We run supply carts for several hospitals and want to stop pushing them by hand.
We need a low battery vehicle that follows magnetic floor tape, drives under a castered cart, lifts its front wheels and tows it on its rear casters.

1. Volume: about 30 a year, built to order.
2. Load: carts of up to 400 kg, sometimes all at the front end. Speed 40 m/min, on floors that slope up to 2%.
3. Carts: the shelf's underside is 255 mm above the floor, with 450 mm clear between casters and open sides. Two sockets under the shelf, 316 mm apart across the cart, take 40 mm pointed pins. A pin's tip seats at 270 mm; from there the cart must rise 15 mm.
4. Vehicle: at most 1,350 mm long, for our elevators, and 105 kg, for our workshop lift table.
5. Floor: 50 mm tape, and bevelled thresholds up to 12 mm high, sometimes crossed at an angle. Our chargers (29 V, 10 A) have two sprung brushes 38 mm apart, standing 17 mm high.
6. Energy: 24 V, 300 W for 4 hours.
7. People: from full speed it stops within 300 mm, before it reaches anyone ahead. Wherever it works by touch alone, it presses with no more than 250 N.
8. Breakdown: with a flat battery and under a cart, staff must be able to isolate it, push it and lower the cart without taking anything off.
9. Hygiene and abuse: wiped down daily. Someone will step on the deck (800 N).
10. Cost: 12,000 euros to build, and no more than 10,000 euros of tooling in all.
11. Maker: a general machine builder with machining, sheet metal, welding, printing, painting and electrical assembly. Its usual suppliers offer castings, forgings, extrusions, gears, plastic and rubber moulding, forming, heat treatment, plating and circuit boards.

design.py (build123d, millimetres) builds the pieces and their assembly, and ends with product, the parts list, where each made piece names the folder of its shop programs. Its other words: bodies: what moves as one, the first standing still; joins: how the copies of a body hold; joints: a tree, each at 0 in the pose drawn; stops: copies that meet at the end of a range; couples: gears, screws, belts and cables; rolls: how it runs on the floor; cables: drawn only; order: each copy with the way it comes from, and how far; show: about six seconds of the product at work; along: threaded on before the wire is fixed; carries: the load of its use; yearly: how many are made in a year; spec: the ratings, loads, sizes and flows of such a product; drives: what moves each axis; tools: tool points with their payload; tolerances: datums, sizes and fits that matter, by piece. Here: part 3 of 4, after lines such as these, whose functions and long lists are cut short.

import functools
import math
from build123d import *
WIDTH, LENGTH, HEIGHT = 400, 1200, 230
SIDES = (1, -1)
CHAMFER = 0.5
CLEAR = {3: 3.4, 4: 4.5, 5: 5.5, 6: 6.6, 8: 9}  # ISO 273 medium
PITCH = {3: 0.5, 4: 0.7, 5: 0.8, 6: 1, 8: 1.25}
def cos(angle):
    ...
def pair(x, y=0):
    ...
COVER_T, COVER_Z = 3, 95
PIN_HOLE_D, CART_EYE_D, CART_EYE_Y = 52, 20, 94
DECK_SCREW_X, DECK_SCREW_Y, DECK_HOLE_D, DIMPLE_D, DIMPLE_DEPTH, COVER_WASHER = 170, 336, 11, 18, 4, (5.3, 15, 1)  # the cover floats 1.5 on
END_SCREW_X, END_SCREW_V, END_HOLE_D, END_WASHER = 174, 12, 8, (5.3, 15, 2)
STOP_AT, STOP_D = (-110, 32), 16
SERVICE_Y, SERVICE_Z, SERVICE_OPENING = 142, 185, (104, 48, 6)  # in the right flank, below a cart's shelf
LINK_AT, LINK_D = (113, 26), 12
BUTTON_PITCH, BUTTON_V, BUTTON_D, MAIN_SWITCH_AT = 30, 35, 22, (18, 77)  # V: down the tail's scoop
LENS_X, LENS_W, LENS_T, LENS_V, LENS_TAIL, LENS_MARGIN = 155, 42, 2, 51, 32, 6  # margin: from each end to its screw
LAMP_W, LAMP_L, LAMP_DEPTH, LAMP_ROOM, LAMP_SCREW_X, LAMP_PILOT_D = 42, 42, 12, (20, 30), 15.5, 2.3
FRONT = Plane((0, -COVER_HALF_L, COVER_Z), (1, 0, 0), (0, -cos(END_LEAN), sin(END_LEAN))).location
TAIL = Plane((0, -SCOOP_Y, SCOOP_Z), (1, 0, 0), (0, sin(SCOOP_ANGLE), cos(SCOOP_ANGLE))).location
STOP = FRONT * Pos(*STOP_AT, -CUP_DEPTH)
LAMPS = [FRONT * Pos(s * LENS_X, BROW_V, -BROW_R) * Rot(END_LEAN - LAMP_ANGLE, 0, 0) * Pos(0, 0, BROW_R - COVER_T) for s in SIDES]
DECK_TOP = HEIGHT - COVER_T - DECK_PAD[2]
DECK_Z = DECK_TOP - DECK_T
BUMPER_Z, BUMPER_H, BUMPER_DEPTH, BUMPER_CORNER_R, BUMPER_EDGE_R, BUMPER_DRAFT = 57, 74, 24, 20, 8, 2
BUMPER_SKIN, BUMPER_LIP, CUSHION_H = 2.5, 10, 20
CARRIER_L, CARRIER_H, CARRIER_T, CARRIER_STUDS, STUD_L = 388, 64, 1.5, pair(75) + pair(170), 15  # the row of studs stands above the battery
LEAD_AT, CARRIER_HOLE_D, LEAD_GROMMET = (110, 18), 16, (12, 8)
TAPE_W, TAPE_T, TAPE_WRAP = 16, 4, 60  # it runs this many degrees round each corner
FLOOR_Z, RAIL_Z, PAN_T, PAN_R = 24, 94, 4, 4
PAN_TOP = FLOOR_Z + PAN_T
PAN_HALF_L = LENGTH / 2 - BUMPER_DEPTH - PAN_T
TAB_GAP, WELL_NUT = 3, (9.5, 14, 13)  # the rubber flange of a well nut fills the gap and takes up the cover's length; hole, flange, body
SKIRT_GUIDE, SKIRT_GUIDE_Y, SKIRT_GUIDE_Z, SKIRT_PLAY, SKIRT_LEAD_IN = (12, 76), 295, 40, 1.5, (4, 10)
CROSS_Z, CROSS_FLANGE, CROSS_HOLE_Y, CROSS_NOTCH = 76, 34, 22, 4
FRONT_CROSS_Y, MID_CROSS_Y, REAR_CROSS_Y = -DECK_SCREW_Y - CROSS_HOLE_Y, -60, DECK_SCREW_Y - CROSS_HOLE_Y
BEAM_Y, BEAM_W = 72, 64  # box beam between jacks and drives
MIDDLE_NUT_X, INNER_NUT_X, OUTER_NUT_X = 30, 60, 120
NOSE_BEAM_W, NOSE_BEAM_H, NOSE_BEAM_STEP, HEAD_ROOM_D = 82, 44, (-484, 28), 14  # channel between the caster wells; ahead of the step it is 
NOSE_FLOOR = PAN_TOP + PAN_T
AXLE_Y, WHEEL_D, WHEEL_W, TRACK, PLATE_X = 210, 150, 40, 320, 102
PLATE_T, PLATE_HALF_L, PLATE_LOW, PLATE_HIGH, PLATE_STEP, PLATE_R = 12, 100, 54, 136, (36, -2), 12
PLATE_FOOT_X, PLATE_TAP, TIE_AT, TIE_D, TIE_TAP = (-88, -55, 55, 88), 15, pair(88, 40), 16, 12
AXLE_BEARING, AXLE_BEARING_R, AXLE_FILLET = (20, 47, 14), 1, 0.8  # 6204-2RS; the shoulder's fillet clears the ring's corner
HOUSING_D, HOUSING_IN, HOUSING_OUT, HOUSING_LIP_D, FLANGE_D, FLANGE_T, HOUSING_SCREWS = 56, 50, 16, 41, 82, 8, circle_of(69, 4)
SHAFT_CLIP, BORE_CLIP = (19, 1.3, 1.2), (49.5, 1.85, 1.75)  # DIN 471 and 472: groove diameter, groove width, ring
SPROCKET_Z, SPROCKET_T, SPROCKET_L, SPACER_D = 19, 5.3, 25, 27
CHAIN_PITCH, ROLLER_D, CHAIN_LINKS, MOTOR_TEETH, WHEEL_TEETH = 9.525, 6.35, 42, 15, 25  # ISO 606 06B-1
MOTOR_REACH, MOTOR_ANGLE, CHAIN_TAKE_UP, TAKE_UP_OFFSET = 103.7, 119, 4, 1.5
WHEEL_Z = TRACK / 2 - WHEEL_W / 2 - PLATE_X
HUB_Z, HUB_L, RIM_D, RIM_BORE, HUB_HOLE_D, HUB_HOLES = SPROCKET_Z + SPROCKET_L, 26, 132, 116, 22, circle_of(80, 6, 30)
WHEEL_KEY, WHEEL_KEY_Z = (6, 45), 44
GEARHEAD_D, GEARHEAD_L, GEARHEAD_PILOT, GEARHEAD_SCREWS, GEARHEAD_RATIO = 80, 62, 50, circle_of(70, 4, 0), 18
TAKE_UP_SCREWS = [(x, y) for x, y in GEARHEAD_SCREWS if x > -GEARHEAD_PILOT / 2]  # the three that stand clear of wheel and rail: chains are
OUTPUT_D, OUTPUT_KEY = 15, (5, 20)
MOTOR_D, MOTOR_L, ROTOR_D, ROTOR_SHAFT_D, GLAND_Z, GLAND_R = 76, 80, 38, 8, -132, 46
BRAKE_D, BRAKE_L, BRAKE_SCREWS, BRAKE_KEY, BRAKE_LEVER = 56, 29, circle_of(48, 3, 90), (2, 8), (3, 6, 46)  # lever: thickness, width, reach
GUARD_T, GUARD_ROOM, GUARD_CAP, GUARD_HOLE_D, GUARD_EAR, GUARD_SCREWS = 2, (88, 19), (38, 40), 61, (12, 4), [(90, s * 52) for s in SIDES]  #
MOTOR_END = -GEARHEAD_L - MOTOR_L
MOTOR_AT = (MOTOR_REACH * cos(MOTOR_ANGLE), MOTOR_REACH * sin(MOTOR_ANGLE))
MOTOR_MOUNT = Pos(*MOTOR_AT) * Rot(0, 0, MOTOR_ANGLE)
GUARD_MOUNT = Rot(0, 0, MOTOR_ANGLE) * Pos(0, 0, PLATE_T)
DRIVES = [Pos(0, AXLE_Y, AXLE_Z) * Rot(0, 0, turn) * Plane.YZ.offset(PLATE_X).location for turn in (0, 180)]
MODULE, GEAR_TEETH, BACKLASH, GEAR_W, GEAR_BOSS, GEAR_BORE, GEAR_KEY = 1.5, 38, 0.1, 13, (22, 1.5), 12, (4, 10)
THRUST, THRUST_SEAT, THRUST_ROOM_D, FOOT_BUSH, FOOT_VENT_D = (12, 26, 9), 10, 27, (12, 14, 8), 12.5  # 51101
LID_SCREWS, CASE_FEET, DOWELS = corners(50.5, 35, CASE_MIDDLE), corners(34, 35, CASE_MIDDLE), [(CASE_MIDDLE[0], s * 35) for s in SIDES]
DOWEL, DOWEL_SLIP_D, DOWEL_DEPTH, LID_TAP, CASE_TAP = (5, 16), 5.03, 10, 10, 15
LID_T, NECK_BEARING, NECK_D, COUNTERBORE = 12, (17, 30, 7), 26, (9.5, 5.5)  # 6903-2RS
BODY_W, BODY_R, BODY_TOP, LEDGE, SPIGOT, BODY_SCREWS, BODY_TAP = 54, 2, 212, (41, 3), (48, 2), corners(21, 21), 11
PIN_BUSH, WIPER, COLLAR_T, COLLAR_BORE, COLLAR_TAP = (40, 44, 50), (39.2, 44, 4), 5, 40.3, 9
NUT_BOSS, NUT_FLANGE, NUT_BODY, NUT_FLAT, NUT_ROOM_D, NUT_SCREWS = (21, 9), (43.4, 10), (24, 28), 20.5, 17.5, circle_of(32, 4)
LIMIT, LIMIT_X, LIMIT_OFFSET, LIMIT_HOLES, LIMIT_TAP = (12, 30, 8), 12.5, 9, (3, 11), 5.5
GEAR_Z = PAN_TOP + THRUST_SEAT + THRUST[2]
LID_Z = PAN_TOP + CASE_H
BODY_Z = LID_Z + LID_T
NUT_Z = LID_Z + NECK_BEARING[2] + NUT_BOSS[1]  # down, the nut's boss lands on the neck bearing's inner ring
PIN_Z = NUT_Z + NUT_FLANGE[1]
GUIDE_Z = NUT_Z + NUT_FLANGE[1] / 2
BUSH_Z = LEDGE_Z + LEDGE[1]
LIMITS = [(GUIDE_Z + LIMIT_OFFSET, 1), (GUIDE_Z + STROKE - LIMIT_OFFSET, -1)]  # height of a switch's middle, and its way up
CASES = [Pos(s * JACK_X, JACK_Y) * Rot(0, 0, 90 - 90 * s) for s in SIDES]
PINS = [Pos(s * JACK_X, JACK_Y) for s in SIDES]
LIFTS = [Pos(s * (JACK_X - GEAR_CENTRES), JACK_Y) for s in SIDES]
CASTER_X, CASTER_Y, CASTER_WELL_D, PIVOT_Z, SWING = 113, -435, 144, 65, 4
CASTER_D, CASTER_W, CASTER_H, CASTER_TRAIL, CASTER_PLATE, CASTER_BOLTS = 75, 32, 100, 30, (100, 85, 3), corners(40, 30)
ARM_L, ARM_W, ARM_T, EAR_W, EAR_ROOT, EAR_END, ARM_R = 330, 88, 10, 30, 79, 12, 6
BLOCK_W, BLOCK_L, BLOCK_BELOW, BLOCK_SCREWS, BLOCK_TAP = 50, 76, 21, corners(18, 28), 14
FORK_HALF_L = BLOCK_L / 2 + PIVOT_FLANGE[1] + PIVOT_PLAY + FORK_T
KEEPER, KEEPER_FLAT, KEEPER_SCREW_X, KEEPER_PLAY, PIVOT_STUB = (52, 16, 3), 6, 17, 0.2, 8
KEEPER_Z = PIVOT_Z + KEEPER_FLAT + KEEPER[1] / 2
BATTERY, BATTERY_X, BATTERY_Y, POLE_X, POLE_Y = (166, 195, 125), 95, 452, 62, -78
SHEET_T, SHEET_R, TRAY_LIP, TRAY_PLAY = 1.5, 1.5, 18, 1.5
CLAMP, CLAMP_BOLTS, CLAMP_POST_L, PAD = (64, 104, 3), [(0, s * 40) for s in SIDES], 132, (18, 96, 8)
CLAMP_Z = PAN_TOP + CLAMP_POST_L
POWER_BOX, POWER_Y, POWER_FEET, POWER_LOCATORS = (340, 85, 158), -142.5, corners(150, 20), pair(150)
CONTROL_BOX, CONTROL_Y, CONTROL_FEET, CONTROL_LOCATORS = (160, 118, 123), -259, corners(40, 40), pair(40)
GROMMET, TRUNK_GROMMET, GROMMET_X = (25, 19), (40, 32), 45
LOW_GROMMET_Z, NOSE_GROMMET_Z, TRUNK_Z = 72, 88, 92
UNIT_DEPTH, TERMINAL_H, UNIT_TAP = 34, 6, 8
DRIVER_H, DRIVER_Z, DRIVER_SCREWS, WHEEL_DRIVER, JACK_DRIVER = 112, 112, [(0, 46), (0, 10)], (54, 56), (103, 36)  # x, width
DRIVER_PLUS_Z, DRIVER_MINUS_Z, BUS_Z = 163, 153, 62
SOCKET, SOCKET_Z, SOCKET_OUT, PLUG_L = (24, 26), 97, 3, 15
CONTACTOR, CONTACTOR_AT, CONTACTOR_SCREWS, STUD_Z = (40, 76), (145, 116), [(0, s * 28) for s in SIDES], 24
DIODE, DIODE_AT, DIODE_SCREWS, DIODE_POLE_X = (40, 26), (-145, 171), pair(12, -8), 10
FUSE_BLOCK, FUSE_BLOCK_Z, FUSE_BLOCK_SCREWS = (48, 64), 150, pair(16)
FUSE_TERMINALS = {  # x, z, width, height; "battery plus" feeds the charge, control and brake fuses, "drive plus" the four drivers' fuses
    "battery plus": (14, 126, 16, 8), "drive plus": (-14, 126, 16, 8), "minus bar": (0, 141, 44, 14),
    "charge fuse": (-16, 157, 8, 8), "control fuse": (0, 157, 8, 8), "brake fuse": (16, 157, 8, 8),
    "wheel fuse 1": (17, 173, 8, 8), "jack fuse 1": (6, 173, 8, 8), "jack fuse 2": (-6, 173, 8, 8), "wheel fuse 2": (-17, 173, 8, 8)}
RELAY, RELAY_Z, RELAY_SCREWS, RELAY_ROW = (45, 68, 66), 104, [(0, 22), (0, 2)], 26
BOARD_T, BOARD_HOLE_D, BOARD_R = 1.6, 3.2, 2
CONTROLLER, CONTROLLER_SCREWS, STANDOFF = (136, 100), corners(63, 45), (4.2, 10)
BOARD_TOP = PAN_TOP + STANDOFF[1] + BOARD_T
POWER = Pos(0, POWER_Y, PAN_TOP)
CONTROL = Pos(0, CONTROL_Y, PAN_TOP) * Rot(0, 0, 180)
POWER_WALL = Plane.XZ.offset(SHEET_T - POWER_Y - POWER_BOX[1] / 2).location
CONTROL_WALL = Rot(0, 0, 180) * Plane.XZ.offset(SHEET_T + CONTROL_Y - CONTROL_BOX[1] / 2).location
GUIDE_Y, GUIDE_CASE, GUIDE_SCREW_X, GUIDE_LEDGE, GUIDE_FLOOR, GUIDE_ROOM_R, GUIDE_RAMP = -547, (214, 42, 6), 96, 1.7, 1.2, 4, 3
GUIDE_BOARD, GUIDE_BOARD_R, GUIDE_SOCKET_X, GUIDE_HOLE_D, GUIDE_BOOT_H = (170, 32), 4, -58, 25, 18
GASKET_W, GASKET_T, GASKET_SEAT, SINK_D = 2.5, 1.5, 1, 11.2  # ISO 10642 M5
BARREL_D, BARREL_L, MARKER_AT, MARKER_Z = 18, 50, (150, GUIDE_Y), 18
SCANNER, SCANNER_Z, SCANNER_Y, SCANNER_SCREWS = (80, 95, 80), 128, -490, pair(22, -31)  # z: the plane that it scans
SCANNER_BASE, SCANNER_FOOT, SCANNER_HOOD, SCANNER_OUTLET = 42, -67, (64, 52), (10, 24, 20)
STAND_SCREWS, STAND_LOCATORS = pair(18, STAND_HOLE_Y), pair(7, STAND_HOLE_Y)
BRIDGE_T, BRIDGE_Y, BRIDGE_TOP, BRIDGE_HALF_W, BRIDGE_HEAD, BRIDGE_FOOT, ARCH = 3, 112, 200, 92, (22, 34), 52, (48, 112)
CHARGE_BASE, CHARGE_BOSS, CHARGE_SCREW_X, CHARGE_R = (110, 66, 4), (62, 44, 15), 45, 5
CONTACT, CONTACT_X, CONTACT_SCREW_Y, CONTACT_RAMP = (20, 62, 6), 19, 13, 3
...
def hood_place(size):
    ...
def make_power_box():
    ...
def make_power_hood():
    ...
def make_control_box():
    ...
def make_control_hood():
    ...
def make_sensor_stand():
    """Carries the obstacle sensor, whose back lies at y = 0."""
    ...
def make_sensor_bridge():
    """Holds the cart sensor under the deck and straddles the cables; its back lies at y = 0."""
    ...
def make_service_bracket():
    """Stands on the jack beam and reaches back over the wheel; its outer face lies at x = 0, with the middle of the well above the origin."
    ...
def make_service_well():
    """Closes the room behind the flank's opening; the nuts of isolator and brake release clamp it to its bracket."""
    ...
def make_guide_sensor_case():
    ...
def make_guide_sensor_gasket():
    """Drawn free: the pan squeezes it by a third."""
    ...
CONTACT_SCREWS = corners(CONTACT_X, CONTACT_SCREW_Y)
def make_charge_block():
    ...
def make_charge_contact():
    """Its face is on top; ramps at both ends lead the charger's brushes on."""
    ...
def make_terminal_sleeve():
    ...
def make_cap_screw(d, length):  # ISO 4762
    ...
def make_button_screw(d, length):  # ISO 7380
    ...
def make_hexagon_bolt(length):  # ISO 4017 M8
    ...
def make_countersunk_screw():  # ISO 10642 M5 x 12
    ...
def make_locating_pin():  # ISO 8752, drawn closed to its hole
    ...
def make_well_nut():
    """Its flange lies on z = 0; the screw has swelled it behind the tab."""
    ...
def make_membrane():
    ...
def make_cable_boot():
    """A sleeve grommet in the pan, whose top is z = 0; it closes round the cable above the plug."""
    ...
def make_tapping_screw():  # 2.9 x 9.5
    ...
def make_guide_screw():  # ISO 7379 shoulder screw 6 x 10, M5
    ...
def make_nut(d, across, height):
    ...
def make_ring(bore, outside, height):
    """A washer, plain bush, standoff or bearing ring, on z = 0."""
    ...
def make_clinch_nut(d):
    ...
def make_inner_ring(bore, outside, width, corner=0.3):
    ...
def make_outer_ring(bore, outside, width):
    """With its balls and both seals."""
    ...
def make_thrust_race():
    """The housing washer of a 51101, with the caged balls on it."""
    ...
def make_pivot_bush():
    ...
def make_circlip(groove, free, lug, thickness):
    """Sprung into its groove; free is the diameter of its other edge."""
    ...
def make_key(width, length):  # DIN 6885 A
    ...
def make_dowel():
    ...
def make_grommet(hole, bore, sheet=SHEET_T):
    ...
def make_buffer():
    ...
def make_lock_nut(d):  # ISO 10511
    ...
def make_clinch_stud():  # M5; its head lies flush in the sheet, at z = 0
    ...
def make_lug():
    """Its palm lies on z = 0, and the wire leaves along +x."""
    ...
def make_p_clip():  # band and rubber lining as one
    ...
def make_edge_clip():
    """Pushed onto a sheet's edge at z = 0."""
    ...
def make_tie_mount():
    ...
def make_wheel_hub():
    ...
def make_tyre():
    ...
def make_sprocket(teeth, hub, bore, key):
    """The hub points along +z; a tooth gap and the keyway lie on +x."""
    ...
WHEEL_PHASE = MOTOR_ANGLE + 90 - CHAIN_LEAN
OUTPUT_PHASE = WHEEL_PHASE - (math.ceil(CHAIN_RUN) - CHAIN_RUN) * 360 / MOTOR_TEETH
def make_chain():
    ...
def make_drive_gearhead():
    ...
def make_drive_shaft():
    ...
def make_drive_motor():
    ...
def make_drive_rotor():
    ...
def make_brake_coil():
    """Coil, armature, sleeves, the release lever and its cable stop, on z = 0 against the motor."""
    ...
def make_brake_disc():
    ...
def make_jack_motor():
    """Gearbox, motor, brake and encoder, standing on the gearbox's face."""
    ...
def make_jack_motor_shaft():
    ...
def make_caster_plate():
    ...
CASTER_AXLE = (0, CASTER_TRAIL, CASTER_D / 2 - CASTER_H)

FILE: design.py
@functools.cache
def make_caster_fork():
    crown, inside, sheet = -13, 40, 3
    with BuildPart() as fork:
        half = inside / 2 + sheet
        extrude(Plane.XZ * bent([(half, -CASTER_H), (half, crown), (-half, crown), (-half, -CASTER_H)], sheet, 4), CASTER_D, both=True)
        with BuildSketch(Plane.YZ):
            Polygon((-30, crown + 1), (-30, crown - 9), (CASTER_TRAIL - 8, CASTER_AXLE[2] - 9), (CASTER_TRAIL + 12, CASTER_AXLE[2] - 2), (30, crown + 1), align=None)
            with Locations(CASTER_AXLE[1:]):
                Circle(13)
        extrude(amount=CASTER_D, both=True, mode=Mode.INTERSECT)
        revolve(half_section((14.2, crown), (64, crown), (60, -7.6), (14.2, -7.6)), Axis.Z)  # lower race
        Hole(14.2 / 2)
        with Locations(Pos(*CASTER_AXLE) * Rot(0, 90, 0)):  # axle bolt
            Cylinder(10 / 2, 2 * half)
        for s in SIDES:
            with BuildSketch(Plane.YZ.offset(s * half)):
                with Locations(CASTER_AXLE[1:]):
                    RegularPolygon(16 / 2, 6, major_radius=False)
            extrude(amount=s * 6)
    return fork.part


@functools.cache
def make_caster_wheel():
    with BuildPart() as wheel:
        Cylinder(CASTER_D / 2, CASTER_W)
        fillet(wheel.edges().filter_by(GeomType.CIRCLE), 4)
        with Locations((0, 0, CASTER_W / 2), (0, 0, -CASTER_W / 2)):
            Cylinder(25, 15, mode=Mode.SUBTRACT)
        Cylinder(15, 39.6)
        Hole(10.2 / 2)
    return wheel.part


# Electrical units as sold

@functools.cache
def make_battery():
    with BuildPart() as battery:
        with BuildSketch():
            RectangleRounded(*BATTERY[:2], 5)
        extrude(amount=BATTERY[2])
        with Locations([(x, y, BATTERY[2]) for x, y in pair(POLE_X, POLE_Y)]):  # poles, their M5 bolts under rubber caps
            Cylinder(7, 3, align=UP)
            Cylinder(4.5, 9, align=UP)
    return battery.part


@functools.cache
def make_battery_pad():
    """Drawn free: the clamp squeezes it onto the battery."""
    with BuildPart() as pad:
        Box(*PAD, align=DOWN)
    return pad.part


def wall_unit(size, depth, screws, terminals):
    """A case that is screwed to a wall from behind, with terminal blocks (x, y, width, height) on its face."""
    with BuildPart() as unit:
        with BuildSketch():
            RectangleRounded(*size, 2)
        extrude(amount=depth)
        for x, y, width, height in terminals:
            with Locations((x, y, depth)):
                Box(width, height, TERMINAL_H, align=UP)
        with Locations([Pos(x, y) * FLIP for x, y in screws]):
            Hole(4 / 2, UNIT_TAP)
    return unit.part


def plug_nose():
    """What enters the socket, with the barb of its latch."""
    top = SOCKET[1] / 2 - 2
    with BuildPart() as nose:
        Box(SOCKET[0] - 4, 2 * top, 8, align=UP)
        with BuildSketch(Plane.YZ):
            Polygon((top, 4), (top + 0.5, 4), (top, 7), align=None)
        extrude(amount=4, both=True)
    return nose.part


@functools.cache
def make_driver(width):
    with BuildPart() as driver:
        terminals = [(0, DRIVER_PLUS_Z - DRIVER_Z, 22, 7), (0, DRIVER_MINUS_Z - DRIVER_Z, 22, 7), (0, BUS_Z - DRIVER_Z, width - 6, 10)]
        add(wall_unit((width, DRIVER_H), UNIT_DEPTH, DRIVER_SCREWS, terminals))
        with Locations((0, -4, UNIT_DEPTH)):  # fins
            with GridLocations(6, 0, width // 6 - 1, 1):
                Box(3, 70, 16, mode=Mode.SUBTRACT)
        with Locations((0, SOCKET_Z - DRIVER_Z)):  # the motor's socket stands out through the wall
            Box(*SOCKET, SHEET_T + SOCKET_OUT, align=DOWN)
            with Locations((0, 0, -SHEET_T - SOCKET_OUT)):
                add(plug_nose(), mode=Mode.SUBTRACT)
    return driver.part


@functools.cache
def make_motor_plug():
    with BuildPart() as plug:
        Box(*SOCKET, PLUG_L, align=DOWN)
        chamfer(plug.edges().group_by(Axis.Z)[0], 1)
        add(plug_nose())
        with Locations((0, SOCKET[1] / 2, -2)):  # release tab
            Box(8, 4, 10, align=DOWN)
    return plug.part


@functools.cache
def make_contactor():
    with BuildPart() as contactor:
        add(wall_unit(CONTACTOR, UNIT_DEPTH - 8, CONTACTOR_SCREWS, [(0, s * STUD_Z, 22, 20) for s in SIDES]))
        with Locations((0, 0, UNIT_DEPTH - 8)):
            Cylinder(13, 8, align=UP)
            with Locations([(0, s * STUD_Z) for s in SIDES]):
                Cylinder(7, 8 + TERMINAL_H, align=UP)
    return contactor.part


def make_fuse_block():
    return wall_unit(FUSE_BLOCK, UNIT_DEPTH, FUSE_BLOCK_SCREWS, [(x, z - FUSE_BLOCK_Z, *size) for x, z, *size in FUSE_TERMINALS.values()])


def make_charge_diode():
    return wall_unit(DIODE, UNIT_DEPTH, DIODE_SCREWS, [(x, y, 12, 12) for x, y in pair(DIODE_POLE_X)])


def make_safety_relay():
    return wall_unit(RELAY[:2], RELAY[2], RELAY_SCREWS, [(0, s * RELAY_ROW, RELAY[0] - 2, 14) for s in SIDES])


def saddle_unit(size):
    """A case on a base that two M6 screws hold down."""
    with BuildPart() as unit:
        with BuildSketch():
            RectangleRounded(*SADDLE_BASE[:2], 4)
            with Locations(pair(SADDLE_X - INNER_NUT_X)):
                Circle(CLEAR[6] / 2, mode=Mode.SUBTRACT)
        extrude(amount=SADDLE_BASE[2])
        Box(*size, align=UP)
    return unit.part


def make_breaker():
    with BuildPart() as breaker:
        add(saddle_unit(BREAKER))
        with Locations((14, 0, BREAKER[2])):  # stud
            Cylinder(5, 6, align=UP)
        with Locations((-8, 0, BREAKER[2])):  # lever
            Box(14, 8, 8, align=UP)
    return breaker.part


@functools.cache
def make_panel_socket():
    return saddle_unit(PANEL_PLUG)


def make_obstacle_sensor():
    """Its back lies on z = 0; it scans the plane y = 0 through a round hood, and its leads leave a box on its side."""
    wide, tall, deep = SCANNER
    with BuildPart() as sensor:
        with Locations((0, SCANNER_FOOT + SCANNER_BASE / 2)):
            Box(wide, SCANNER_BASE, deep, align=UP)
        fillet(sensor.edges().filter_by(Axis.Y), 5)
        with Locations(Pos(0, SCANNER_FOOT + SCANNER_BASE, deep / 2) * Rot(-90, 0, 0)):
            Cone(SCANNER_HOOD[0] / 2, SCANNER_HOOD[1] / 2, tall - SCANNER_BASE, align=UP)
        with Locations((-wide / 2, NOSE_GROMMET_Z - SCANNER_Z, deep / 2)):
            Box(*SCANNER_OUTLET, align=(Align.MAX, Align.CENTER, Align.MIN))
        with Locations([Pos(x, y) * FLIP for x, y in SCANNER_SCREWS]):
            Hole(5 / 2, UNIT_TAP)
    return sensor.part


@functools.cache
def make_barrel_sensor():  # M18 x 1, its face on top
    with BuildPart() as sensor:
        Cylinder(BARREL_D / 2, BARREL_L - 6, align=DOWN)
        Cylinder(5, BARREL_L, align=DOWN)
        chamfer(sensor.edges().group_by(Axis.Z)[-1], CHAMFER)
    return sensor.part


@functools.cache
def make_limit_switch():
    with BuildPart() as switch:
        with BuildSketch():
            RectangleRounded(*LIMIT[:2], 1.5)
            with Locations([(0, v) for v in LIMIT_HOLES]):
                Circle(3.2 / 2, mode=Mode.SUBTRACT)
        extrude(amount=LIMIT[2])
    return switch.part


@functools.cache
def make_tape_switch():
    """Drawn as it lies on the cushion."""
    with BuildPart() as tape:
        with BuildSketch():
            add(bumper_plan(CUSHION_R + TAPE_T, CORNER_Z + CUSHION_R * cos(TAPE_WRAP)))
            add(bumper_plan(CUSHION_R, 0), mode=Mode.SUBTRACT)
        extrude(amount=TAPE_W / 2, both=True)
    return tape.part


PANEL_THREAD, PANEL_DEPTH = 12, 34


@functools.cache
def make_panel_body(barrel, bezel, height):
    """Bezel on the panel at z = 0; threaded barrel and contact block behind it."""
    with BuildPart() as body:
        Cylinder(bezel / 2, height, align=UP)
        fillet(body.edges().group_by(Axis.Z)[-1], 1.2)
        Cylinder(barrel / 2, PANEL_THREAD, align=DOWN)
        Cylinder(barrel / 2 - 1.5, PANEL_DEPTH, align=DOWN)
    return body.part


def make_isolator():
    """Its case lies behind z = 0, with two studs under rubber caps; a peg keeps it from turning."""
    (wide, deep), (stud_d, stud_l, offset), (square, tall) = ISOLATOR, ISOLATOR_STUD, ISOLATOR_SPINDLE
    stem = SERVICE_T + ISOLATOR_STEM
    with BuildPart() as isolator:
        Cylinder(wide / 2, deep, align=DOWN)
        with Locations([(0, s * offset, -deep) for s in SIDES]):
            Cylinder(stud_d / 2, stud_l, align=DOWN)
        with Locations((0, ISOLATOR_PEG[1])):
            Cylinder(ISOLATOR_PEG[0] / 2, SERVICE_T - 1, align=UP)
        Cylinder(BUTTON_D / 2, stem, align=UP)
        Box(square, square, stem + tall, align=UP)
        with Locations((0, 0, stem + tall)):
            Hole(3 / 2, UNIT_TAP)
    return isolator.part


def make_isolator_lever():
    """It sits on the spindle's end, at z = 0."""
    (long, wide, tall), (square, deep) = ISOLATOR_LEVER, ISOLATOR_SPINDLE
    with BuildPart() as lever:
        with BuildSketch(Plane.XY.offset(1 - deep)):
            SlotOverall(long, wide)
        extrude(amount=tall)
        fillet(lever.edges().group_by(Axis.Z)[-1], 1.5)
        Box(square + 0.1, square + 0.1, deep, align=DOWN, mode=Mode.SUBTRACT)
        Hole(CLEAR[3] / 2)
    return lever.part


def make_release_handle():
    long, thick, tall = RELEASE_HANDLE
    with BuildPart() as handle:
        with Locations(Pos(0, 0, tall) * Rot(90, 0, 0)):
            Cylinder(thick / 2, long)
        fillet(handle.edges().filter_by(GeomType.CIRCLE), 2)
        Cylinder(thick / 2 - 1, tall, align=UP)
    return handle.part


def make_stop_head():
    with BuildPart() as head:
        with Locations((0, 0, 9)):
            Cylinder(15, 14, align=UP)
        fillet(head.edges().group_by(Axis.Z)[-1], 9)
        fillet(head.edges().group_by(Axis.Z)[0], 1.5)
        Cylinder(6.5, 10, align=UP)
    return head.part


@functools.cache
def make_button_cap():
    with BuildPart() as cap:
        Cylinder(9.5, 3, align=UP)
        fillet(cap.edges().group_by(Axis.Z)[-1], 1.5)
    return cap.part


def make_switch_knob():
    with BuildPart() as knob:
        Cylinder(10, 3, align=UP)
        with BuildSketch():
            SlotOverall(19, 7)
        extrude(amount=12)
        fillet(knob.edges().group_by(Axis.Z)[-1], 1.5)
    return knob.part


# Places

BEZEL_H = 4
ENDS = [Rot(0, 0, turn) for turn in (0, 180)]

BUMPERS = [end * Plane.XZ.offset(PAN_HALF_L + PAN_T).location * Pos(0, BUMPER_Z) for end in ENDS]
CROSSES = [Pos(0, FRONT_CROSS_Y, PAN_TOP), Pos(0, MID_CROSS_Y, PAN_TOP) * Rot(0, 0, 180), Pos(0, REAR_CROSS_Y, PAN_TOP)]
SKIRT_GUIDES = [end * Pos(WIDTH / 2 - PAN_T, s * SKIRT_GUIDE_Y + PAN_T / 2, SKIRT_GUIDE_Z) * Rot(90, 0, 0) for end in ENDS for s in SIDES]
BUFFERS = pair(OUTER_NUT_X, -DECK_SCREW_Y)
SADDLE_SCREWS = pair(INNER_NUT_X, DECK_SCREW_Y) + pair(OUTER_NUT_X, DECK_SCREW_Y)
NOSE_SCREWS, BEAM_SCREWS = pair(MIDDLE_NUT_X, -DECK_SCREW_Y), [*pair(INNER_NUT_X, BEAM_Y), (P_CLIP_SCREW_X, BEAM_Y)]
FRONT_NUTS, REAR_NUTS = NOSE_SCREWS + BUFFERS + POSTS[1::2], SADDLE_SCREWS + POSTS[::2]
EDGE_CLIPS = [Pos(s * (NOSE_BEAM_W - PAN_T) / 2, y, PAN_TOP + NOSE_BEAM_H) * Rot(0, 0, 90 - 90 * s) for s in SIDES for y in EDGE_CLIP_Y]
WHEELS = [drive * Rot(0, 0, WHEEL_PHASE) for drive in DRIVES]
MOTORS = [drive * Pos(*MOTOR_AT) for drive in DRIVES]
OUTPUTS = [motor * Rot(0, 0, OUTPUT_PHASE) for motor in MOTORS]
BRAKES = [motor * Pos(0, 0, MOTOR_END) * Rot(0, 180, 0) for motor in MOTORS]
LIFT_SHAFTS = [lift * Rot(0, 0, 180 / GEAR_TEETH) for lift in LIFTS]
JACK_FACES = [pin * Plane.XZ.offset(BODY_W / 2).location for pin in PINS]
LIMIT_SWITCHES = [face * Pos(-s * LIMIT_X, z) * Rot(0, 0, 90 - 90 * way) for s, face in zip(SIDES, JACK_FACES) for z, way in LIMITS]
ARM = Pos(0, CASTER_Y, CASTER_H)
PIVOT = Pos(0, CASTER_Y, PIVOT_Z) * Rot(90, 0, 0) * Rot(0, 180, 0)
CASTERS = [ARM * Pos(s * CASTER_X, 0) for s in SIDES]
KEEPER_AT = PIVOT * Pos(0, KEEPER_Z - PIVOT_Z, FORK_HALF_L)
BOXES = ((POWER, POWER_BOX), (CONTROL, CONTROL_BOX))
HOOD_SCREWS = [box * place for box, size in BOXES for place in hood_screws(size)]
GROMMETS = [*[box * Plane.XZ.offset(size[1] / 2).location * Pos(x, z - PAN_TOP) for box, size in BOXES for x, z in LOW_GROMMETS],
            *[CONTROL_WALL * Pos(x, z) for x, z in pair(GROMMET_X, NOSE_GROMMET_Z)]]
SCANNER_AT = Plane.XZ.offset(-SCANNER_Y).location * Pos(0, SCANNER_Z)
GUIDE_AT = Pos(0, GUIDE_Y, FLOOR_Z - GUIDE_CASE[2])
CHARGE_AT = Pos(0, AXLE_Y, FLOOR_Z - CHARGE_BASE[2])
CONTACTS = [CHARGE_AT * Pos(x, y) for x, y in pair(CONTACT_X)]
LUGS = [contact * Pos(0, 0, SLEEVE[2]) * Rot(0, 0, -90) for contact in CONTACTS]
ISOLATOR_SEAT, HANDLE_SEAT = SERVICE * Pos(*ISOLATOR_AT, -SERVICE_T), SERVICE * Pos(*HANDLE_AT, SHEET_T)
SPINDLE_END = ISOLATOR_SEAT * Pos(0, 0, SERVICE_T + ISOLATOR_STEM + ISOLATOR_SPINDLE[1])
ON_EDGE = Rot(90, 0, 0)
CART_EYE_Z = HEIGHT - COVER_T - 1
PANEL_PLACES = [*BUTTONS, TAIL * Pos(*MAIN_SWITCH_AT)]
DECK_SCREWS = [Pos(x, y, HEIGHT - DIMPLE_DEPTH) for x, y in POSTS]


def up(z):
    return Pos(0, 0, z)


def under(z):
    """Turned over, for what goes in from below."""
    return Pos(0, 0, z) * FLIP


def at(frames, points, place):
    return [frame * Pos(*point) * place for frame in frames for point in points]


def on_plan(points, place):
    return at([Location()], points, place)


if __name__ == "__main__":
    bumper, carrier, end_wall, cross_member, battery_tray = make_bumper(), make_bumper_carrier(), make_end_wall(), make_cross_member(), make_battery_tray()
    drive_plate, tie_bar, housing, axle, spacer, hub, tyre = make_drive_plate(), make_tie_bar(), make_bearing_housing(), make_axle(), make_axle_spacer(), make_wheel_hub(), make_tyre()
    case, lid, jack_body, collar, jack_pin = make_jack_case(), make_jack_lid(), make_jack_body(), make_wiper_collar(), make_jack_pin()
    lead_screw, lead_nut, gear, guard = make_lead_screw(), make_lead_nut(), make_jack_gear(), make_chain_guard()
    post, clamp_post, contact, lens, lamp_holder, lamp_board = make_cover_post(), make_clamp_post(), make_charge_contact(), make_indicator_lens(), make_lamp_holder(), make_lamp_board()
    skirt_guide, cushion, sleeve = make_skirt_guide(), make_bumper_cushion(), make_terminal_sleeve()
    assembly = Compound(children=[
        up(FLOOR_Z) * make_frame_pan(),  # Frame pan-1
        *[end * Pos(0, -PAN_HALF_L) * end_wall for end in ENDS],  # End wall
        *[place * cross_member for place in CROSSES],  # Cross member
        Pos(0, BEAM_Y, PAN_TOP) * make_jack_beam(),  # Jack beam-1
        up(PAN_TOP) * make_nose_beam(),  # Nose beam-1
        *[Pos(x, y, PAN_TOP) * battery_tray for x, y in pair(BATTERY_X, BATTERY_Y)],  # Battery tray
        *[place * skirt_guide for place in SKIRT_GUIDES],  # Skirt guide
        *[place * make_clinch_nut(6) for place in on_plan(FRONT_NUTS + REAR_NUTS + BEAM_SCREWS + SERVICE_FEET + MIDDLE_POSTS, under(CROSS_Z - PAN_T)) + on_plan(CLAMP_NUTS, under(FLOOR_Z))],  # Frame nut
        *[place * make_clinch_nut(5) for place in on_plan(FLOOR_NUTS, up(PAN_TOP))],  # Floor nut
        *[place * up(-COVER_T - TAB_GAP) * make_well_nut() for place in END_SCREWS],  # Wall nut
        *[place * post for place in on_plan(POSTS + MIDDLE_POSTS, up(CROSS_Z))],  # Cover post
        *[place * make_locating_pin() for place in on_plan(PAN_LOCATORS, up(FLOOR_Z)) + on_plan(NOSE_LOCATORS, up(PAN_TOP))],  # Locating pin
        Pos(*SOUND_PORT[0], FLOOR_Z) * make_membrane(),  # Sound membrane-1

        *[place * bumper for place in BUMPERS],  # Bumper
        *[place * carrier for place in BUMPERS],  # Bumper carrier
        *[place * Pos(0, CUSHION_H / 2) * ON_EDGE * cushion for place in BUMPERS],  # Bumper cushion
        *[place * ON_EDGE * make_tape_switch() for place in BUMPERS],  # Bumper switch
        *[place * make_clinch_stud() for place in at(BUMPERS, CARRIER_STUDS, under(CARRIER_T))],  # Bumper stud
        *[place * make_lock_nut(5) for place in at(BUMPERS, CARRIER_STUDS, under(-PAN_T))],  # Bumper nut
        *[place * make_grommet(*LEAD_GROMMET, PAN_T) for place in at(BUMPERS, [LEAD_AT], under(-PAN_T))],  # Bumper grommet

        *[drive * drive_plate for drive in DRIVES],  # Drive plate
        *[place * tie_bar for place in at(DRIVES[:1], TIE_AT, up(-PLATE_X))],  # Tie bar
        *[place * make_cap_screw(6, 20) for place in at(DRIVES, TIE_AT, up(PLATE_T))],  # Tie screw
        *[place * make_button_screw(6, 16) for place in on_plan(PLATE_FEET, under(FLOOR_Z))],  # Drive foot screw with thread lock
        *[drive * housing for drive in DRIVES],  # Bearing housing
        *[place * make_cap_screw(6, 20) for place in at(DRIVES, HOUSING_SCREWS, under(-FLANGE_T))],  # Housing screw
        *[wheel * axle for wheel in WHEELS],  # Axle
        *[drive * up(z) * make_inner_ring(*AXLE_BEARING, AXLE_BEARING_R) for drive in DRIVES for z in (0, INNER_BEARING_Z)],  # Axle bearing inner ring
        *[drive * up(z) * make_outer_ring(*AXLE_BEARING) for drive in DRIVES for z in (0, INNER_BEARING_Z)],  # Axle bearing outer ring
        *[drive * up(INNER_BEARING_Z - SHAFT_CLIP[2]) * make_circlip(SHAFT_CLIP[0], 24, 4, SHAFT_CLIP[2]) for drive in DRIVES],  # Shaft circlip
        *[drive * up(BORE_CLIP_Z) * make_circlip(BORE_CLIP[0], 41, 6, BORE_CLIP[2]) for drive in DRIVES],  # Bore circlip
        *[drive * up(AXLE_BEARING[2]) * spacer for drive in DRIVES],  # Axle spacer
        *[wheel * keyed(WHEEL_KEY, AXLE_BEARING[0], WHEEL_KEY_Z) * make_key(*WHEEL_KEY) for wheel in WHEELS],  # Wheel key
        *[wheel * up(SPROCKET_Z) * make_sprocket(WHEEL_TEETH, 57, AXLE_BEARING[0], WHEEL_KEY) for wheel in WHEELS],  # Wheel sprocket
        *[wheel * up(WHEEL_Z) * hub for wheel in WHEELS],  # Wheel hub
        *[wheel * up(WHEEL_Z) * tyre for wheel in WHEELS],  # Tyre
        *[wheel * up(HUB_Z + HUB_L) * make_ring(8.4, 23, 4) for wheel in WHEELS],  # Wheel washer
        *[wheel * up(HUB_Z + HUB_L + 4) * make_hexagon_bolt(16) for wheel in WHEELS],  # Wheel screw with thread lock
        *[drive * MOTOR_MOUNT * make_drive_gearhead() for drive in DRIVES],  # Drive gearhead
        *[output * make_drive_shaft() for output in OUTPUTS],  # Drive shaft
        *[motor * make_drive_motor() for motor in MOTORS],  # Drive motor
        *[motor * make_drive_rotor() for motor in MOTORS],  # Drive rotor
        *[place * make_ring(6.4, 12, 1.6) for place in at([drive * MOTOR_MOUNT for drive in DRIVES], TAKE_UP_SCREWS, up(PLATE_T))],  # Gearhead washer
        *[place * make_cap_screw(6, 20) for place in at([drive * MOTOR_MOUNT for drive in DRIVES], TAKE_UP_SCREWS, up(PLATE_T + 1.6))],  # Gearhead screw with thread lock
        *[motor * keyed(BRAKE_KEY, ROTOR_SHAFT_D, MOTOR_END - 5) * make_key(*BRAKE_KEY) for motor in MOTORS],  # Brake key
        *[brake * Rot(0, 0, 180) * make_brake_disc() for brake in BRAKES],  # Brake disc
        *[brake * make_brake_coil() for brake in BRAKES],  # Brake coil
        *[place * make_cap_screw(3, 35) for place in at(BRAKES, BRAKE_SCREWS, up(BRAKE_L))],  # Brake screw
        *[output * keyed(OUTPUT_KEY, OUTPUT_D, SPROCKET_Z + SPROCKET_L / 2) * make_key(*OUTPUT_KEY) for output in OUTPUTS],  # Sprocket key
        *[output * up(SPROCKET_Z) * make_sprocket(MOTOR_TEETH, 34, OUTPUT_D, OUTPUT_KEY) for output in OUTPUTS],  # Motor sprocket
        *[output * up(HUB_Z) * make_ring(6.4, 17, 3) for output in OUTPUTS],  # Sprocket washer
        *[output * up(HUB_Z + 3) * make_button_screw(5, 12) for output in OUTPUTS],  # Sprocket screw with thread lock
        *[drive * Rot(0, 0, MOTOR_ANGLE) * up(SPROCKET_Z + SPROCKET_T / 2) * make_chain() for drive in DRIVES],  # Chain
        *[drive * GUARD_MOUNT * guard for drive in DRIVES],  # Chain guard
        *[drive * place * up(GUARD_EAR[1]) * make_cap_screw(4, 12) for drive in DRIVES for place in GUARD_TAPS],  # Guard screw with thread lock

        *[place * up(PAN_TOP) * case for place in CASES],  # Jack case
        *[place * make_button_screw(6, 16) for place in on_plan(JACK_FEET, under(FLOOR_Z))],  # Jack foot screw with thread lock
        *[pin * up(PAN_TOP + THRUST_SEAT - FOOT_BUSH[2]) * make_ring(*FOOT_BUSH) for pin in PINS],  # Foot bush
        *[pin * up(PAN_TOP + THRUST_SEAT) * make_thrust_race() for pin in PINS],  # Thrust bearing race
        *[pin * up(GEAR_Z - 2.7) * make_ring(*THRUST[:2], 2.7) for pin in PINS],  # Thrust bearing washer
        *[place * make_dowel() for place in at(CASES, DOWELS, up(LID_Z - DOWEL_DEPTH))],  # Dowel
        *[place * up(LID_Z) * lid for place in CASES],  # Jack lid
        *[place * make_cap_screw(5, 20) for place in at(CASES, LID_SCREWS, up(BODY_Z))],  # Lid screw
        *[place * make_cap_screw(5, 16) for place in at(CASES, LID_COUNTERBORES, under(LID_Z + COUNTERBORE[1]))],  # Jack screw
        *[pin * lead_screw for pin in PINS],  # Lead screw
        *[pin * up(LID_Z) * make_inner_ring(*NECK_BEARING) for pin in PINS],  # Neck bearing inner ring
        *[pin * up(LID_Z) * make_outer_ring(*NECK_BEARING) for pin in PINS],  # Neck bearing outer ring
        *[place * keyed(GEAR_KEY, GEAR_BORE, GEAR_Z + GEAR_W / 2) * make_key(*GEAR_KEY) for place in PINS + LIFT_SHAFTS],  # Gear key
        *[place * up(GEAR_Z) * gear for place in PINS + LIFT_SHAFTS],  # Jack gear
        *[lift * up(BODY_Z) * make_jack_motor() for lift in LIFTS],  # Jack motor
        *[shaft * up(BODY_Z) * make_jack_motor_shaft() for shaft in LIFT_SHAFTS],  # Jack motor shaft
        *[shaft * under(GEAR_Z) * make_ring(5.3, 15, 2) for shaft in LIFT_SHAFTS],  # Gear washer
        *[shaft * under(GEAR_Z - 2) * make_button_screw(4, 10) for shaft in LIFT_SHAFTS],  # Gear screw with thread lock
        *[pin * up(NUT_Z) * lead_nut for pin in PINS],  # Lead nut
        *[pin * up(PIN_Z) * jack_pin for pin in PINS],  # Jack pin
        *[place * make_cap_screw(4, 20) for place in at(PINS, NUT_SCREWS, under(NUT_Z))],  # Nut screw with thread lock
        *[pin * Pos(0, -NUT_FLAT, GUIDE_Z) * Rot(90, 0, 0) * make_guide_screw() for pin in PINS],  # Guide screw with thread lock
        *[pin * up(BODY_Z) * jack_body for pin in PINS],  # Jack body
        *[pin * up(BUSH_Z) * make_ring(*PIN_BUSH) for pin in PINS],  # Pin bush
        *[pin * up(BUSH_Z + PIN_BUSH[2]) * make_ring(*WIPER) for pin in PINS],  # Wiper ring
        *[pin * up(BODY_TOP) * collar for pin in PINS],  # Wiper collar
        *[place * make_cap_screw(4, 12) for place in at(PINS, BODY_SCREWS, up(BODY_TOP + COLLAR_T))],  # Collar screw with thread lock
        *[place * make_limit_switch() for place in LIMIT_SWITCHES],  # Limit switch
        *[place * make_cap_screw(3, 12) for place in at(LIMIT_SWITCHES, [(0, v) for v in LIMIT_HOLES], up(LIMIT[2]))],  # Limit switch screw

        Pos(0, CASTER_Y, NOSE_FLOOR) * make_pivot_bracket(),  # Pivot bracket-1
        *[place * make_button_screw(6, 10) for place in on_plan(FORK_FEET, under(PAN_TOP))],  # Bracket screw with thread lock
        PIVOT * make_pivot_pin(),  # Pivot pin-1
        KEEPER_AT * make_keeper_plate(),  # Keeper plate-1
        *[place * make_button_screw(5, 8) for place in at([KEEPER_AT], pair(KEEPER_SCREW_X), up(KEEPER[2]))],  # Keeper screw with thread lock
        PIVOT * make_pivot_block(),  # Pivot block-1
        *[PIVOT * end * up(BLOCK_L / 2) * make_pivot_bush() for end in (Location(), FLIP)],  # Pivot bush
        ARM * make_swing_arm(),  # Swing arm-1
        *[place * make_cap_screw(6, 20) for place in at([ARM], BLOCK_SCREWS, up(ARM_T))],  # Arm screw
        *[place * make_caster_plate() for place in CASTERS],  # Caster plate
        *[place * make_caster_fork() for place in CASTERS],  # Caster fork
        *[place * Pos(*CASTER_AXLE) * Rot(0, 90, 0) * make_caster_wheel() for place in CASTERS],  # Caster wheel
        *[place * make_hexagon_bolt(25) for place in at([ARM], ARM_BOLTS, up(ARM_T))],  # Caster bolt
        *[place * make_lock_nut(8) for place in at([ARM], ARM_BOLTS, under(-CASTER_PLATE[2]))],  # Caster nut
        *[place * make_buffer() for place in on_plan(BUFFERS, up(CROSS_Z))],  # Rubber buffer

        *[Pos(x, y, PAN_TOP + SHEET_T) * make_battery() for x, y in pair(BATTERY_X, BATTERY_Y)],  # Battery
        *[place * clamp_post for place in on_plan(CLAMP_NUTS, up(PAN_TOP))],  # Clamp post
        Pos(0, BATTERY_Y, CLAMP_Z) * make_battery_clamp(),  # Battery clamp-1
        *[place * make_battery_pad() for place in on_plan(pair((CLAMP[0] - PAD[0]) / 2, BATTERY_Y), up(CLAMP_Z))],  # Battery pad
        *[place * make_button_screw(5, 10) for place in on_plan(CLAMP_NUTS, up(CLAMP_Z + CLAMP[2]))],  # Clamp screw with thread lock
        Pos(SADDLE_X, DECK_SCREW_Y, CROSS_Z) * make_breaker(),  # Main breaker-1
        *[place * make_panel_socket() for place in on_plan([(-SADDLE_X, DECK_SCREW_Y), (0, -DECK_SCREW_Y)], up(CROSS_Z))],  # Panel connector
        *[place * make_button_screw(6, 12) for place in on_plan(SADDLE_SCREWS + NOSE_SCREWS, up(CROSS_Z + SADDLE_BASE[2]))],  # Saddle screw with thread lock
        Pos(0, BEAM_Y, CROSS_Z) * make_p_clip(),  # Trunk clip-1
        Pos(*BEAM_SCREWS[2], CROSS_Z + P_CLIP_LEGS[1]) * make_button_screw(6, 12),  # Clip screw with thread lock-1
        *[place * make_edge_clip() for place in EDGE_CLIPS],  # Edge clip
        CHARGE_AT * make_charge_block(),  # Charge block-1
        *[place * FLIP * contact for place in CONTACTS],  # Charge contact
        *[place * make_cap_screw(5, 20) for place in at([CHARGE_AT], CONTACT_SCREWS, up(CHARGE_BOSS[2]))],  # Contact screw with thread lock
        *[place * sleeve for place in CONTACTS],  # Terminal sleeve
        *[place * make_lug() for place in LUGS],  # Charge lug
        *[place * up(LUG_T) * make_ring(*TERMINAL_WASHER) for place in LUGS],  # Terminal washer
        *[place * up(LUG_T + TERMINAL_WASHER[2]) * make_ring(*SPRING_WASHER) for place in LUGS],  # Terminal spring washer
        *[place * up(LUG_T + TERMINAL_WASHER[2] + SPRING_WASHER[2]) * make_cap_screw(5, 30) for place in LUGS],  # Terminal screw
        *[place * make_button_screw(5, 12) for place in at([CHARGE_AT], pair(CHARGE_SCREW_X), FLIP)],  # Charge block screw

        POWER * make_power_box(),  # Power box-1
        POWER * hood_place(POWER_BOX) * make_power_hood(),  # Power hood-1
        CONTROL * make_control_box(),  # Control box-1
        CONTROL * hood_place(CONTROL_BOX) * make_control_hood(),  # Control hood-1
        *[place * make_clinch_nut(5) for place in on_plan(BOX_FEET, up(PAN_TOP + SHEET_T))],  # Box nut
        *[place * make_button_screw(5, 8) for place in on_plan(BOX_FEET, under(FLOOR_Z))],  # Box screw with thread lock
        *[place * under(-SHEET_T) * make_clinch_nut(4) for place in HOOD_SCREWS],  # Hood nut
        *[place * up(SHEET_T) * make_button_screw(4, 8) for place in HOOD_SCREWS],  # Hood screw with nylon lock patch
        *[place * make_grommet(*GROMMET) for place in GROMMETS],  # Grommet
        POWER_WALL * Pos(0, TRUNK_Z) * make_grommet(*TRUNK_GROMMET),  # Trunk grommet-1
        *[POWER_WALL * Pos(*place) * make_driver(WHEEL_DRIVER[1]) for place in WHEEL_DRIVERS],  # Wheel driver
        *[POWER_WALL * Pos(*place) * make_driver(JACK_DRIVER[1]) for place in JACK_DRIVERS],  # Jack driver
        *[place * make_motor_plug() for place in at([POWER_WALL], POWER_SOCKETS, up(-SHEET_T - SOCKET_OUT))],  # Motor plug
        *[POWER_WALL * Pos(*place) * make_contactor() for place in CONTACTORS],  # Contactor
        POWER_WALL * Pos(0, FUSE_BLOCK_Z) * make_fuse_block(),  # Fuse block-1
        POWER_WALL * Pos(*DIODE_AT) * make_charge_diode(),  # Charge diode-1
        CONTROL_WALL * Pos(0, RELAY_Z) * make_safety_relay(),  # Safety relay-1
        *[place * make_button_screw(4, 8) for place in at([POWER_WALL], POWER_SCREWS, under(-SHEET_T)) + at([CONTROL_WALL], CONTROL_SCREWS, under(-SHEET_T))],  # Unit screw
        *[place * make_ring(3, *STANDOFF) for place in at([CONTROL], CONTROLLER_SCREWS, Location())],  # Standoff
        Pos(0, CONTROL_Y, BOARD_TOP - BOARD_T) * make_controller_board(),  # Controller board-1
        *[place * make_button_screw(3, 6) for place in at([Pos(0, CONTROL_Y)], CONTROLLER_SCREWS, up(BOARD_TOP))],  # Board screw

        GUIDE_AT * make_guide_sensor_case(),  # Guide sensor case-1
        GUIDE_AT * up(GUIDE_LEDGE) * make_guide_sensor_board(),  # Guide sensor board-1
        GUIDE_AT * up(GUIDE_CASE[2] - GASKET_SEAT) * make_guide_sensor_gasket(),  # Guide sensor gasket-1
        *[place * make_countersunk_screw() for place in at([GUIDE_AT], pair(GUIDE_SCREW_X), FLIP)],  # Guide case screw
        Pos(GUIDE_SOCKET_X, GUIDE_Y, PAN_TOP) * make_cable_boot(),  # Cable boot-1
        Pos(*MARKER_AT) * under(MARKER_Z) * make_barrel_sensor(),  # Marker sensor-1
        Pos(0, SCANNER_Y, NOSE_FLOOR) * make_sensor_stand(),  # Sensor stand-1
        *[place * make_clinch_nut(5) for place in on_plan(STAND_SCREWS, up(NOSE_FLOOR + PAN_T))],  # Stand nut
        *[place * make_button_screw(5, 10) for place in on_plan(STAND_SCREWS, under(PAN_TOP))],  # Stand screw with thread lock
        SCANNER_AT * make_obstacle_sensor(),  # Obstacle sensor-1
        *[place * make_button_screw(5, 10) for place in at([SCANNER_AT], SCANNER_SCREWS, under(-PAN_T))],  # Sensor screw with nylon lock patch
        Pos(0, BRIDGE_Y, CROSS_Z) * make_sensor_bridge(),  # Sensor bridge-1
        *[place * make_button_screw(6, 12) for place in on_plan(BEAM_SCREWS[:2], up(CROSS_Z + BRIDGE_T))],  # Bridge screw with thread lock
        Pos(0, CART_EYE_Y, CART_EYE_Z) * make_barrel_sensor(),  # Cart sensor-1
        *[Pos(*point) * place * Rot(0, 0, 30) * make_nut(BARREL_D, 24, 4) for point, low, high in ((MARKER_AT, FLOOR_Z, PAN_TOP), ((0, CART_EYE_Y), BRIDGE_TOP - BRIDGE_T, BRIDGE_TOP)) for place in (under(low), up(high))],  # Sensor nut

        Pos(SERVICE_X, SERVICE_Y, CROSS_Z) * make_service_bracket(),  # Service bracket-1
        *[place * make_button_screw(6, 16) for place in on_plan(SERVICE_FEET, up(CROSS_Z + SERVICE_T))],  # Service screw with thread lock
        SERVICE * make_service_well(),  # Service well-1
        ISOLATOR_SEAT * make_isolator(),  # Battery isolator-1
        SPINDLE_END * make_isolator_lever(),  # Isolator lever-1
        SPINDLE_END * up(ISOLATOR_LEVER[2] + 1 - ISOLATOR_SPINDLE[1]) * make_button_screw(3, 10),  # Lever screw-1
        HANDLE_SEAT * make_panel_body(BUTTON_D, 26, BEZEL_H),  # Brake release body-1
        HANDLE_SEAT * up(BEZEL_H) * make_release_handle(),  # Brake release handle-1

        Location() * make_cover(),  # Cover-1
        up(DECK_TOP) * make_deck_pad(),  # Deck pad-1
        Location() * make_deck_plate(),  # Deck plate-1
        *[place * make_ring(*COVER_WASHER) for place in DECK_SCREWS],  # Cover washer
        *[place * make_ring(*END_WASHER) for place in END_SCREWS],  # End washer
        *[place * up(COVER_WASHER[2]) * make_button_screw(5, 10) for place in DECK_SCREWS],  # Deck screw with nylon lock patch
        *[place * up(END_WASHER[2]) * make_button_screw(5, 20) for place in END_SCREWS],  # End screw with nylon lock patch
        *[place * make_tie_mount() for place in on_plan(pair(*TIE_MOUNT_AT), under(DECK_Z))],  # Tie mount
        Location() * make_scanner_shroud(),  # Scanner shroud-1
        *[place * lens for place in LENSES],  # Indicator lens
        *[place * up(LENS_T) * make_button_screw(3, 10) for place in LENS_SCREWS],  # Lens screw
        *[place * under(-COVER_T) * make_nut(3, 5.5, 4) for place in LENS_SCREWS],  # Lens nut
        *[place * lamp_holder for place in LAMPS],  # Lamp holder
        *[place * up(-LAMP_DEPTH - BOARD_T) * lamp_board for place in LAMPS],  # Lamp board
        *[place * make_tapping_screw() for place in at(LAMPS, pair(LAMP_SCREW_X), under(-LAMP_DEPTH - BOARD_T))],  # Lamp screw
        STOP * make_stop_button_cup(),  # Stop button cup-1
        STOP * make_panel_body(STOP_D, 20, BEZEL_H),  # Emergency stop button body-1
        STOP * up(BEZEL_H) * make_stop_head(),  # Emergency stop button head-1
        STOP * under(-COVER_T) * make_nut(STOP_D, 19, 4),  # Emergency stop button nut-1
        FRONT * Pos(*LINK_AT) * make_panel_body(LINK_D, 15, BEZEL_H),  # Optical link-1
        FRONT * Pos(*LINK_AT) * under(-COVER_T) * make_nut(LINK_D, 17, 4),  # Optical link nut-1
        *[place * make_panel_body(BUTTON_D, 26, BEZEL_H) for place in BUTTONS],  # Push button body
        BUTTONS[0] * up(BEZEL_H) * make_button_cap(),  # Red button-1
        BUTTONS[1] * up(BEZEL_H) * make_button_cap(),  # Green button-1
        BUTTONS[2] * up(BEZEL_H) * make_button_cap(),  # Yellow button-1
        PANEL_PLACES[3] * make_panel_body(BUTTON_D, 26, BEZEL_H),  # Main switch body-1
        PANEL_PLACES[3] * up(BEZEL_H) * make_switch_knob(),  # Main switch knob-1
        *[place * make_nut(BUTTON_D, 25, 3) for place in (*at(PANEL_PLACES, [(0, 0)], under(-COVER_T)), ISOLATOR_SEAT * up(SERVICE_T + SHEET_T), HANDLE_SEAT * under(-SHEET_T - SERVICE_T))],  # Panel nut
    ])


# The product

def copies(name, count, first=1):
    return [f"{name}-{k}" for k in range(first, first + count)]


def of_side(k, *names, each=1):
    """The copies that belong to side k: 0 is left or front, 1 right or rear."""
    return [copy for name in names for copy in copies(name, each, k * each + 1)]


def made(material, finish, *names):
    return {name: {"folder": name.lower().replace(" ", "_"), "material": material, "finish": finish} for name in names}


def standard(size, *names, **more):
    return {name: {"bought": size, **more} for name in names}


def unit(title, material, finish, grams, **more):
    return {"bought": title, "material": material, "finish": finish, "grams": grams, **more}


def threads(d, points, start, end, male=False, pitch=None):
    return [{"male": male, "d": d, "pitch": pitch or PITCH[d], "from": [x, y, start], "to": [x, y, end]} for x, y in points]


def panel_thread(d):
    return threads(d, MIDDLE, 0, -PANEL_THREAD, True, 1)


def panel_nut(d, height):
    return unit(f"panel nut M{d} x 1", "PA6", "black plastic", 2, threads=threads(d, MIDDLE, 0, height, pitch=1))


MIDDLE = [(0, 0)]
ISOLATOR_TOP = SERVICE_T + ISOLATOR_STEM + ISOLATOR_SPINDLE[1]
ISOLATOR_THREADS = threads(BUTTON_D, MIDDLE, 0, SERVICE_T + ISOLATOR_STEM, True, 1) + threads(3, MIDDLE, ISOLATOR_TOP, ISOLATOR_TOP - UNIT_TAP)
WHITE, BLACK = "#f2f1ec paint", "black plastic"
GEAR_MOTOR = f"planetary gearbox {GEARHEAD_RATIO}:1 with brushless motor 24 V 150 W 3000 rpm 0.48 N m, Hall sensors and encoder"
LIFT_MOTOR = "planetary gear motor 56 mm 20:1, brushless 24 V 80 W, 150 rpm 4.5 N m, with encoder and holding brake 0.25 N m"
BRAKE = "spring-applied brake 1 N m, 24 V 10 W, with hand release lever, cable stop and release monitor contact"
CASTER = "heavy-duty swivel caster, top plate 100 x 85, 75 x 32 polyurethane on aluminium, ball bearing, 150 kg"  # 400 kg on the pins put 80 kg on each, 100 in a brake stop
DRIVE_WHEEL = "drive wheel 150 x 40, polyurethane on aluminium, bore 20 H7 with keyway, 350 kg"
THRUST_BEARING = "axial ball bearing ISO 104 size 12 x 26 x 9"
STOP_BUTTON = "emergency stop button 16 mm, head 30, 2 NC, 24 V 1 A"
MAIN_SWITCH = "selector switch 22 mm, off and on, 24 V 2 A"
BRAKE_RELEASE = "turn-to-lock pull control 22 mm with T-handle, 10 mm of travel, and two Bowden cables"
PUSH_BUTTON = "lit push button 22 mm, 24 V 1 A"

PIECES = {
    **made("mild steel S235", WHITE, "Frame pan", "End wall", "Cross member", "Jack beam", "Nose beam", "Skirt guide"),
    **made("steel DC01", WHITE, "Battery tray"),
    **made("steel DC01", "light grey paint", "Power box", "Power hood", "Control box", "Control hood", "Service well"),
    **made("steel DC01", "zinc steel", "Bumper carrier"),
    **made("mild steel S235", "zinc steel", "Swing arm", "Pivot bracket", "Keeper plate", "Battery clamp", "Sensor stand", "Sensor bridge", "Service bracket", "Axle spacer"),
    **made("steel C45", "blackened steel", "Bearing housing", "Pivot pin", "Lead screw"),
    **made("steel C45", "chrome", "Jack pin"),
    **made("alloy steel 42CrMo4", "blackened steel", "Jack gear", "Axle"),
    **made("phosphor bronze", "bronze", "Lead nut"),
    **made("aluminium 6061-T6", "aluminium", "Drive plate", "Tie bar", "Jack case", "Jack lid", "Pivot block", "Guide sensor case"),
    **made("free-cutting steel 11SMnPb30", "zinc steel", "Cover post", "Clamp post"),
    **made("aluminium 6061-T6", "#2f8fa8 anodised aluminium", "Jack body"),
    **made("aluminium 5052-H32", "aluminium", "Deck plate"),
    **made("acetal (POM)", BLACK, "Wiper collar"),
    **made("bakelite", "#5a3520 plastic", "Charge block"),
    **made("copper", "copper", "Charge contact"),
    **made("brass C360", "brass", "Terminal sleeve"),
    **made("rubber EPDM", "#1c1c1c rubber", "Bumper"),
    **made("foam", "#1c1c1c rubber", "Bumper cushion", "Deck pad", "Guide sensor gasket"),
    **made("ABS", "#f2f1ec plastic", "Cover", "Stop button cup"),
    **made("PA12", "#0e1012 plastic", "Scanner shroud"),
    **made("acrylic", "#f2dc3c plastic", "Indicator lens"),
    **made("PA12", "white plastic", "Lamp holder", "Chain guard"),
    **made("FR4", "green", "Controller board", "Guide sensor board", "Lamp board"),

    **standard("CLINCH M4", "Hood nut"),
    **standard("CLINCH M5", "Floor nut", "Box nut", "Stand nut"),
    **standard("CLINCH M6", "Frame nut"),
    **standard("STUD M5x15", "Bumper stud"),
    **standard("STANDOFF M3x10", "Standoff"),
    **standard("ISO4762 M3x12", "Limit switch screw"),
    **standard("ISO4762 M3x35", "Brake screw"),
    **standard("ISO4762 M4x12", "Collar screw with thread lock", "Guard screw with thread lock"),
    **standard("ISO4762 M4x20", "Nut screw with thread lock"),
    **standard("ISO4762 M5x16", "Jack screw"),
    **standard("ISO10642 M5x12", "Guide case screw"),
    **standard("ISO4762 M5x20", "Lid screw", "Contact screw with thread lock"),
    **standard("ISO4762 M5x30", "Terminal screw"),
    **standard("ISO4762 M6x20", "Tie screw", "Housing screw", "Gearhead screw with thread lock", "Arm screw"),
    **standard("ISO7380 M3x6", "Board screw"),
    **standard("ISO7380 M3x10", "Lens screw", "Lever screw"),
    **standard("ISO7380 M4x8", "Hood screw with nylon lock patch", "Unit screw"),
    **standard("ISO7380 M4x10", "Gear screw with thread lock"),
    **standard("ISO7380 M5x8", "Keeper screw with thread lock", "Box screw with thread lock"),
    **standard("ISO7380 M5x10", "Sensor screw with nylon lock patch", "Stand screw with thread lock", "Clamp screw with thread lock"),
    **standard("ISO7380 M5x20", "End screw with nylon lock patch"),
    **standard("ISO7380 M5x10", "Deck screw with nylon lock patch", finish=WHITE),
    **standard("ISO7380 M5x12", "Charge block screw", "Sprocket screw with thread lock"),
    **standard("ISO7380 M6x10", "Bracket screw with thread lock"),
    **standard("ISO7380 M6x12", "Saddle screw with thread lock", "Bridge screw with thread lock", "Clip screw with thread lock"),
    **standard("ISO7380 M6x16", "Drive foot screw with thread lock", "Jack foot screw with thread lock", "Service screw with thread lock"),
    **standard("ISO4017 M8x16", "Wheel screw with thread lock"),
    **standard("ISO4017 M8x25", "Caster bolt"),
    **standard("ISO7040 M8", "Caster nut"),
    **standard("ISO7040 M5", "Bumper nut"),
    **standard("ISO7089 M5", "Terminal washer"),
    **standard("ISO7089 M6", "Gearhead washer"),
    **standard("ISO10511 M3", "Lens nut"),
    **standard("TAPPING 2.9x9.5", "Lamp screw"),
    **standard("ISO2338 5x16", "Dowel"),
    **standard("BEARING 6204", "Axle bearing inner ring", "Axle bearing outer ring"),
    **standard("BEARING 6903", "Neck bearing inner ring", "Neck bearing outer ring"),
    "Thrust bearing race": unit(THRUST_BEARING, "bearing steel 100Cr6", "steel", 14),
    "Thrust bearing washer": unit(THRUST_BEARING, "bearing steel 100Cr6", "steel", 8),
    "Foot bush": unit("wrapped composite bush 12 x 14 x 8", "steel", "bronze", 2),
    "Pin bush": unit("wrapped composite bush 40 x 44 x 50", "steel", "bronze", 98),
    "Wiper ring": unit("oiled felt ring 39.2 x 44 x 4", "felt", "light grey", 0.5),
    "Pivot bush": unit("flanged sintered bronze bush 20 x 26 x 20, flange 32 x 3", "sintered bronze", "bronze", 34),
    "Shaft circlip": unit("shaft circlip DIN 471 20 x 1.2, groove 19 x 1.3", "spring steel", "blackened steel", 1.3),
    "Bore circlip": unit("bore circlip DIN 472 47 x 1.75, groove 49.5 x 1.85", "spring steel", "blackened steel", 7.5),
    "Wheel key": unit("parallel key DIN6885 A 6 x 6 x 45", "steel C45", "steel", 12),
    "Sprocket key": unit("parallel key DIN6885 A 5 x 5 x 20", "steel C45", "steel", 3.7),
    "Gear key": unit("parallel key DIN6885 A 4 x 4 x 10", "steel C45", "steel", 1.1),
    "Brake key": unit("parallel key DIN6885 A 2 x 2 x 8", "steel C45", "steel", 0.2),
    "Wheel washer": unit("thick washer DIN 6340 8.4 x 23 x 4", "steel", "blackened steel", 11),
    "Sprocket washer": unit("thick washer DIN 6340 6.4 x 17 x 3", "steel", "blackened steel", 4.6),
    "Gear washer": unit("thick washer DIN 7349 5.3 x 15 x 2", "steel", "zinc steel", 2.4),
    "Cover washer": unit("large washer ISO7093 M5, 15 x 1", "steel", WHITE, 1.2),
    "End washer": unit("thick washer DIN 7349 5.3 x 15 x 2", "steel", WHITE, 2.4),
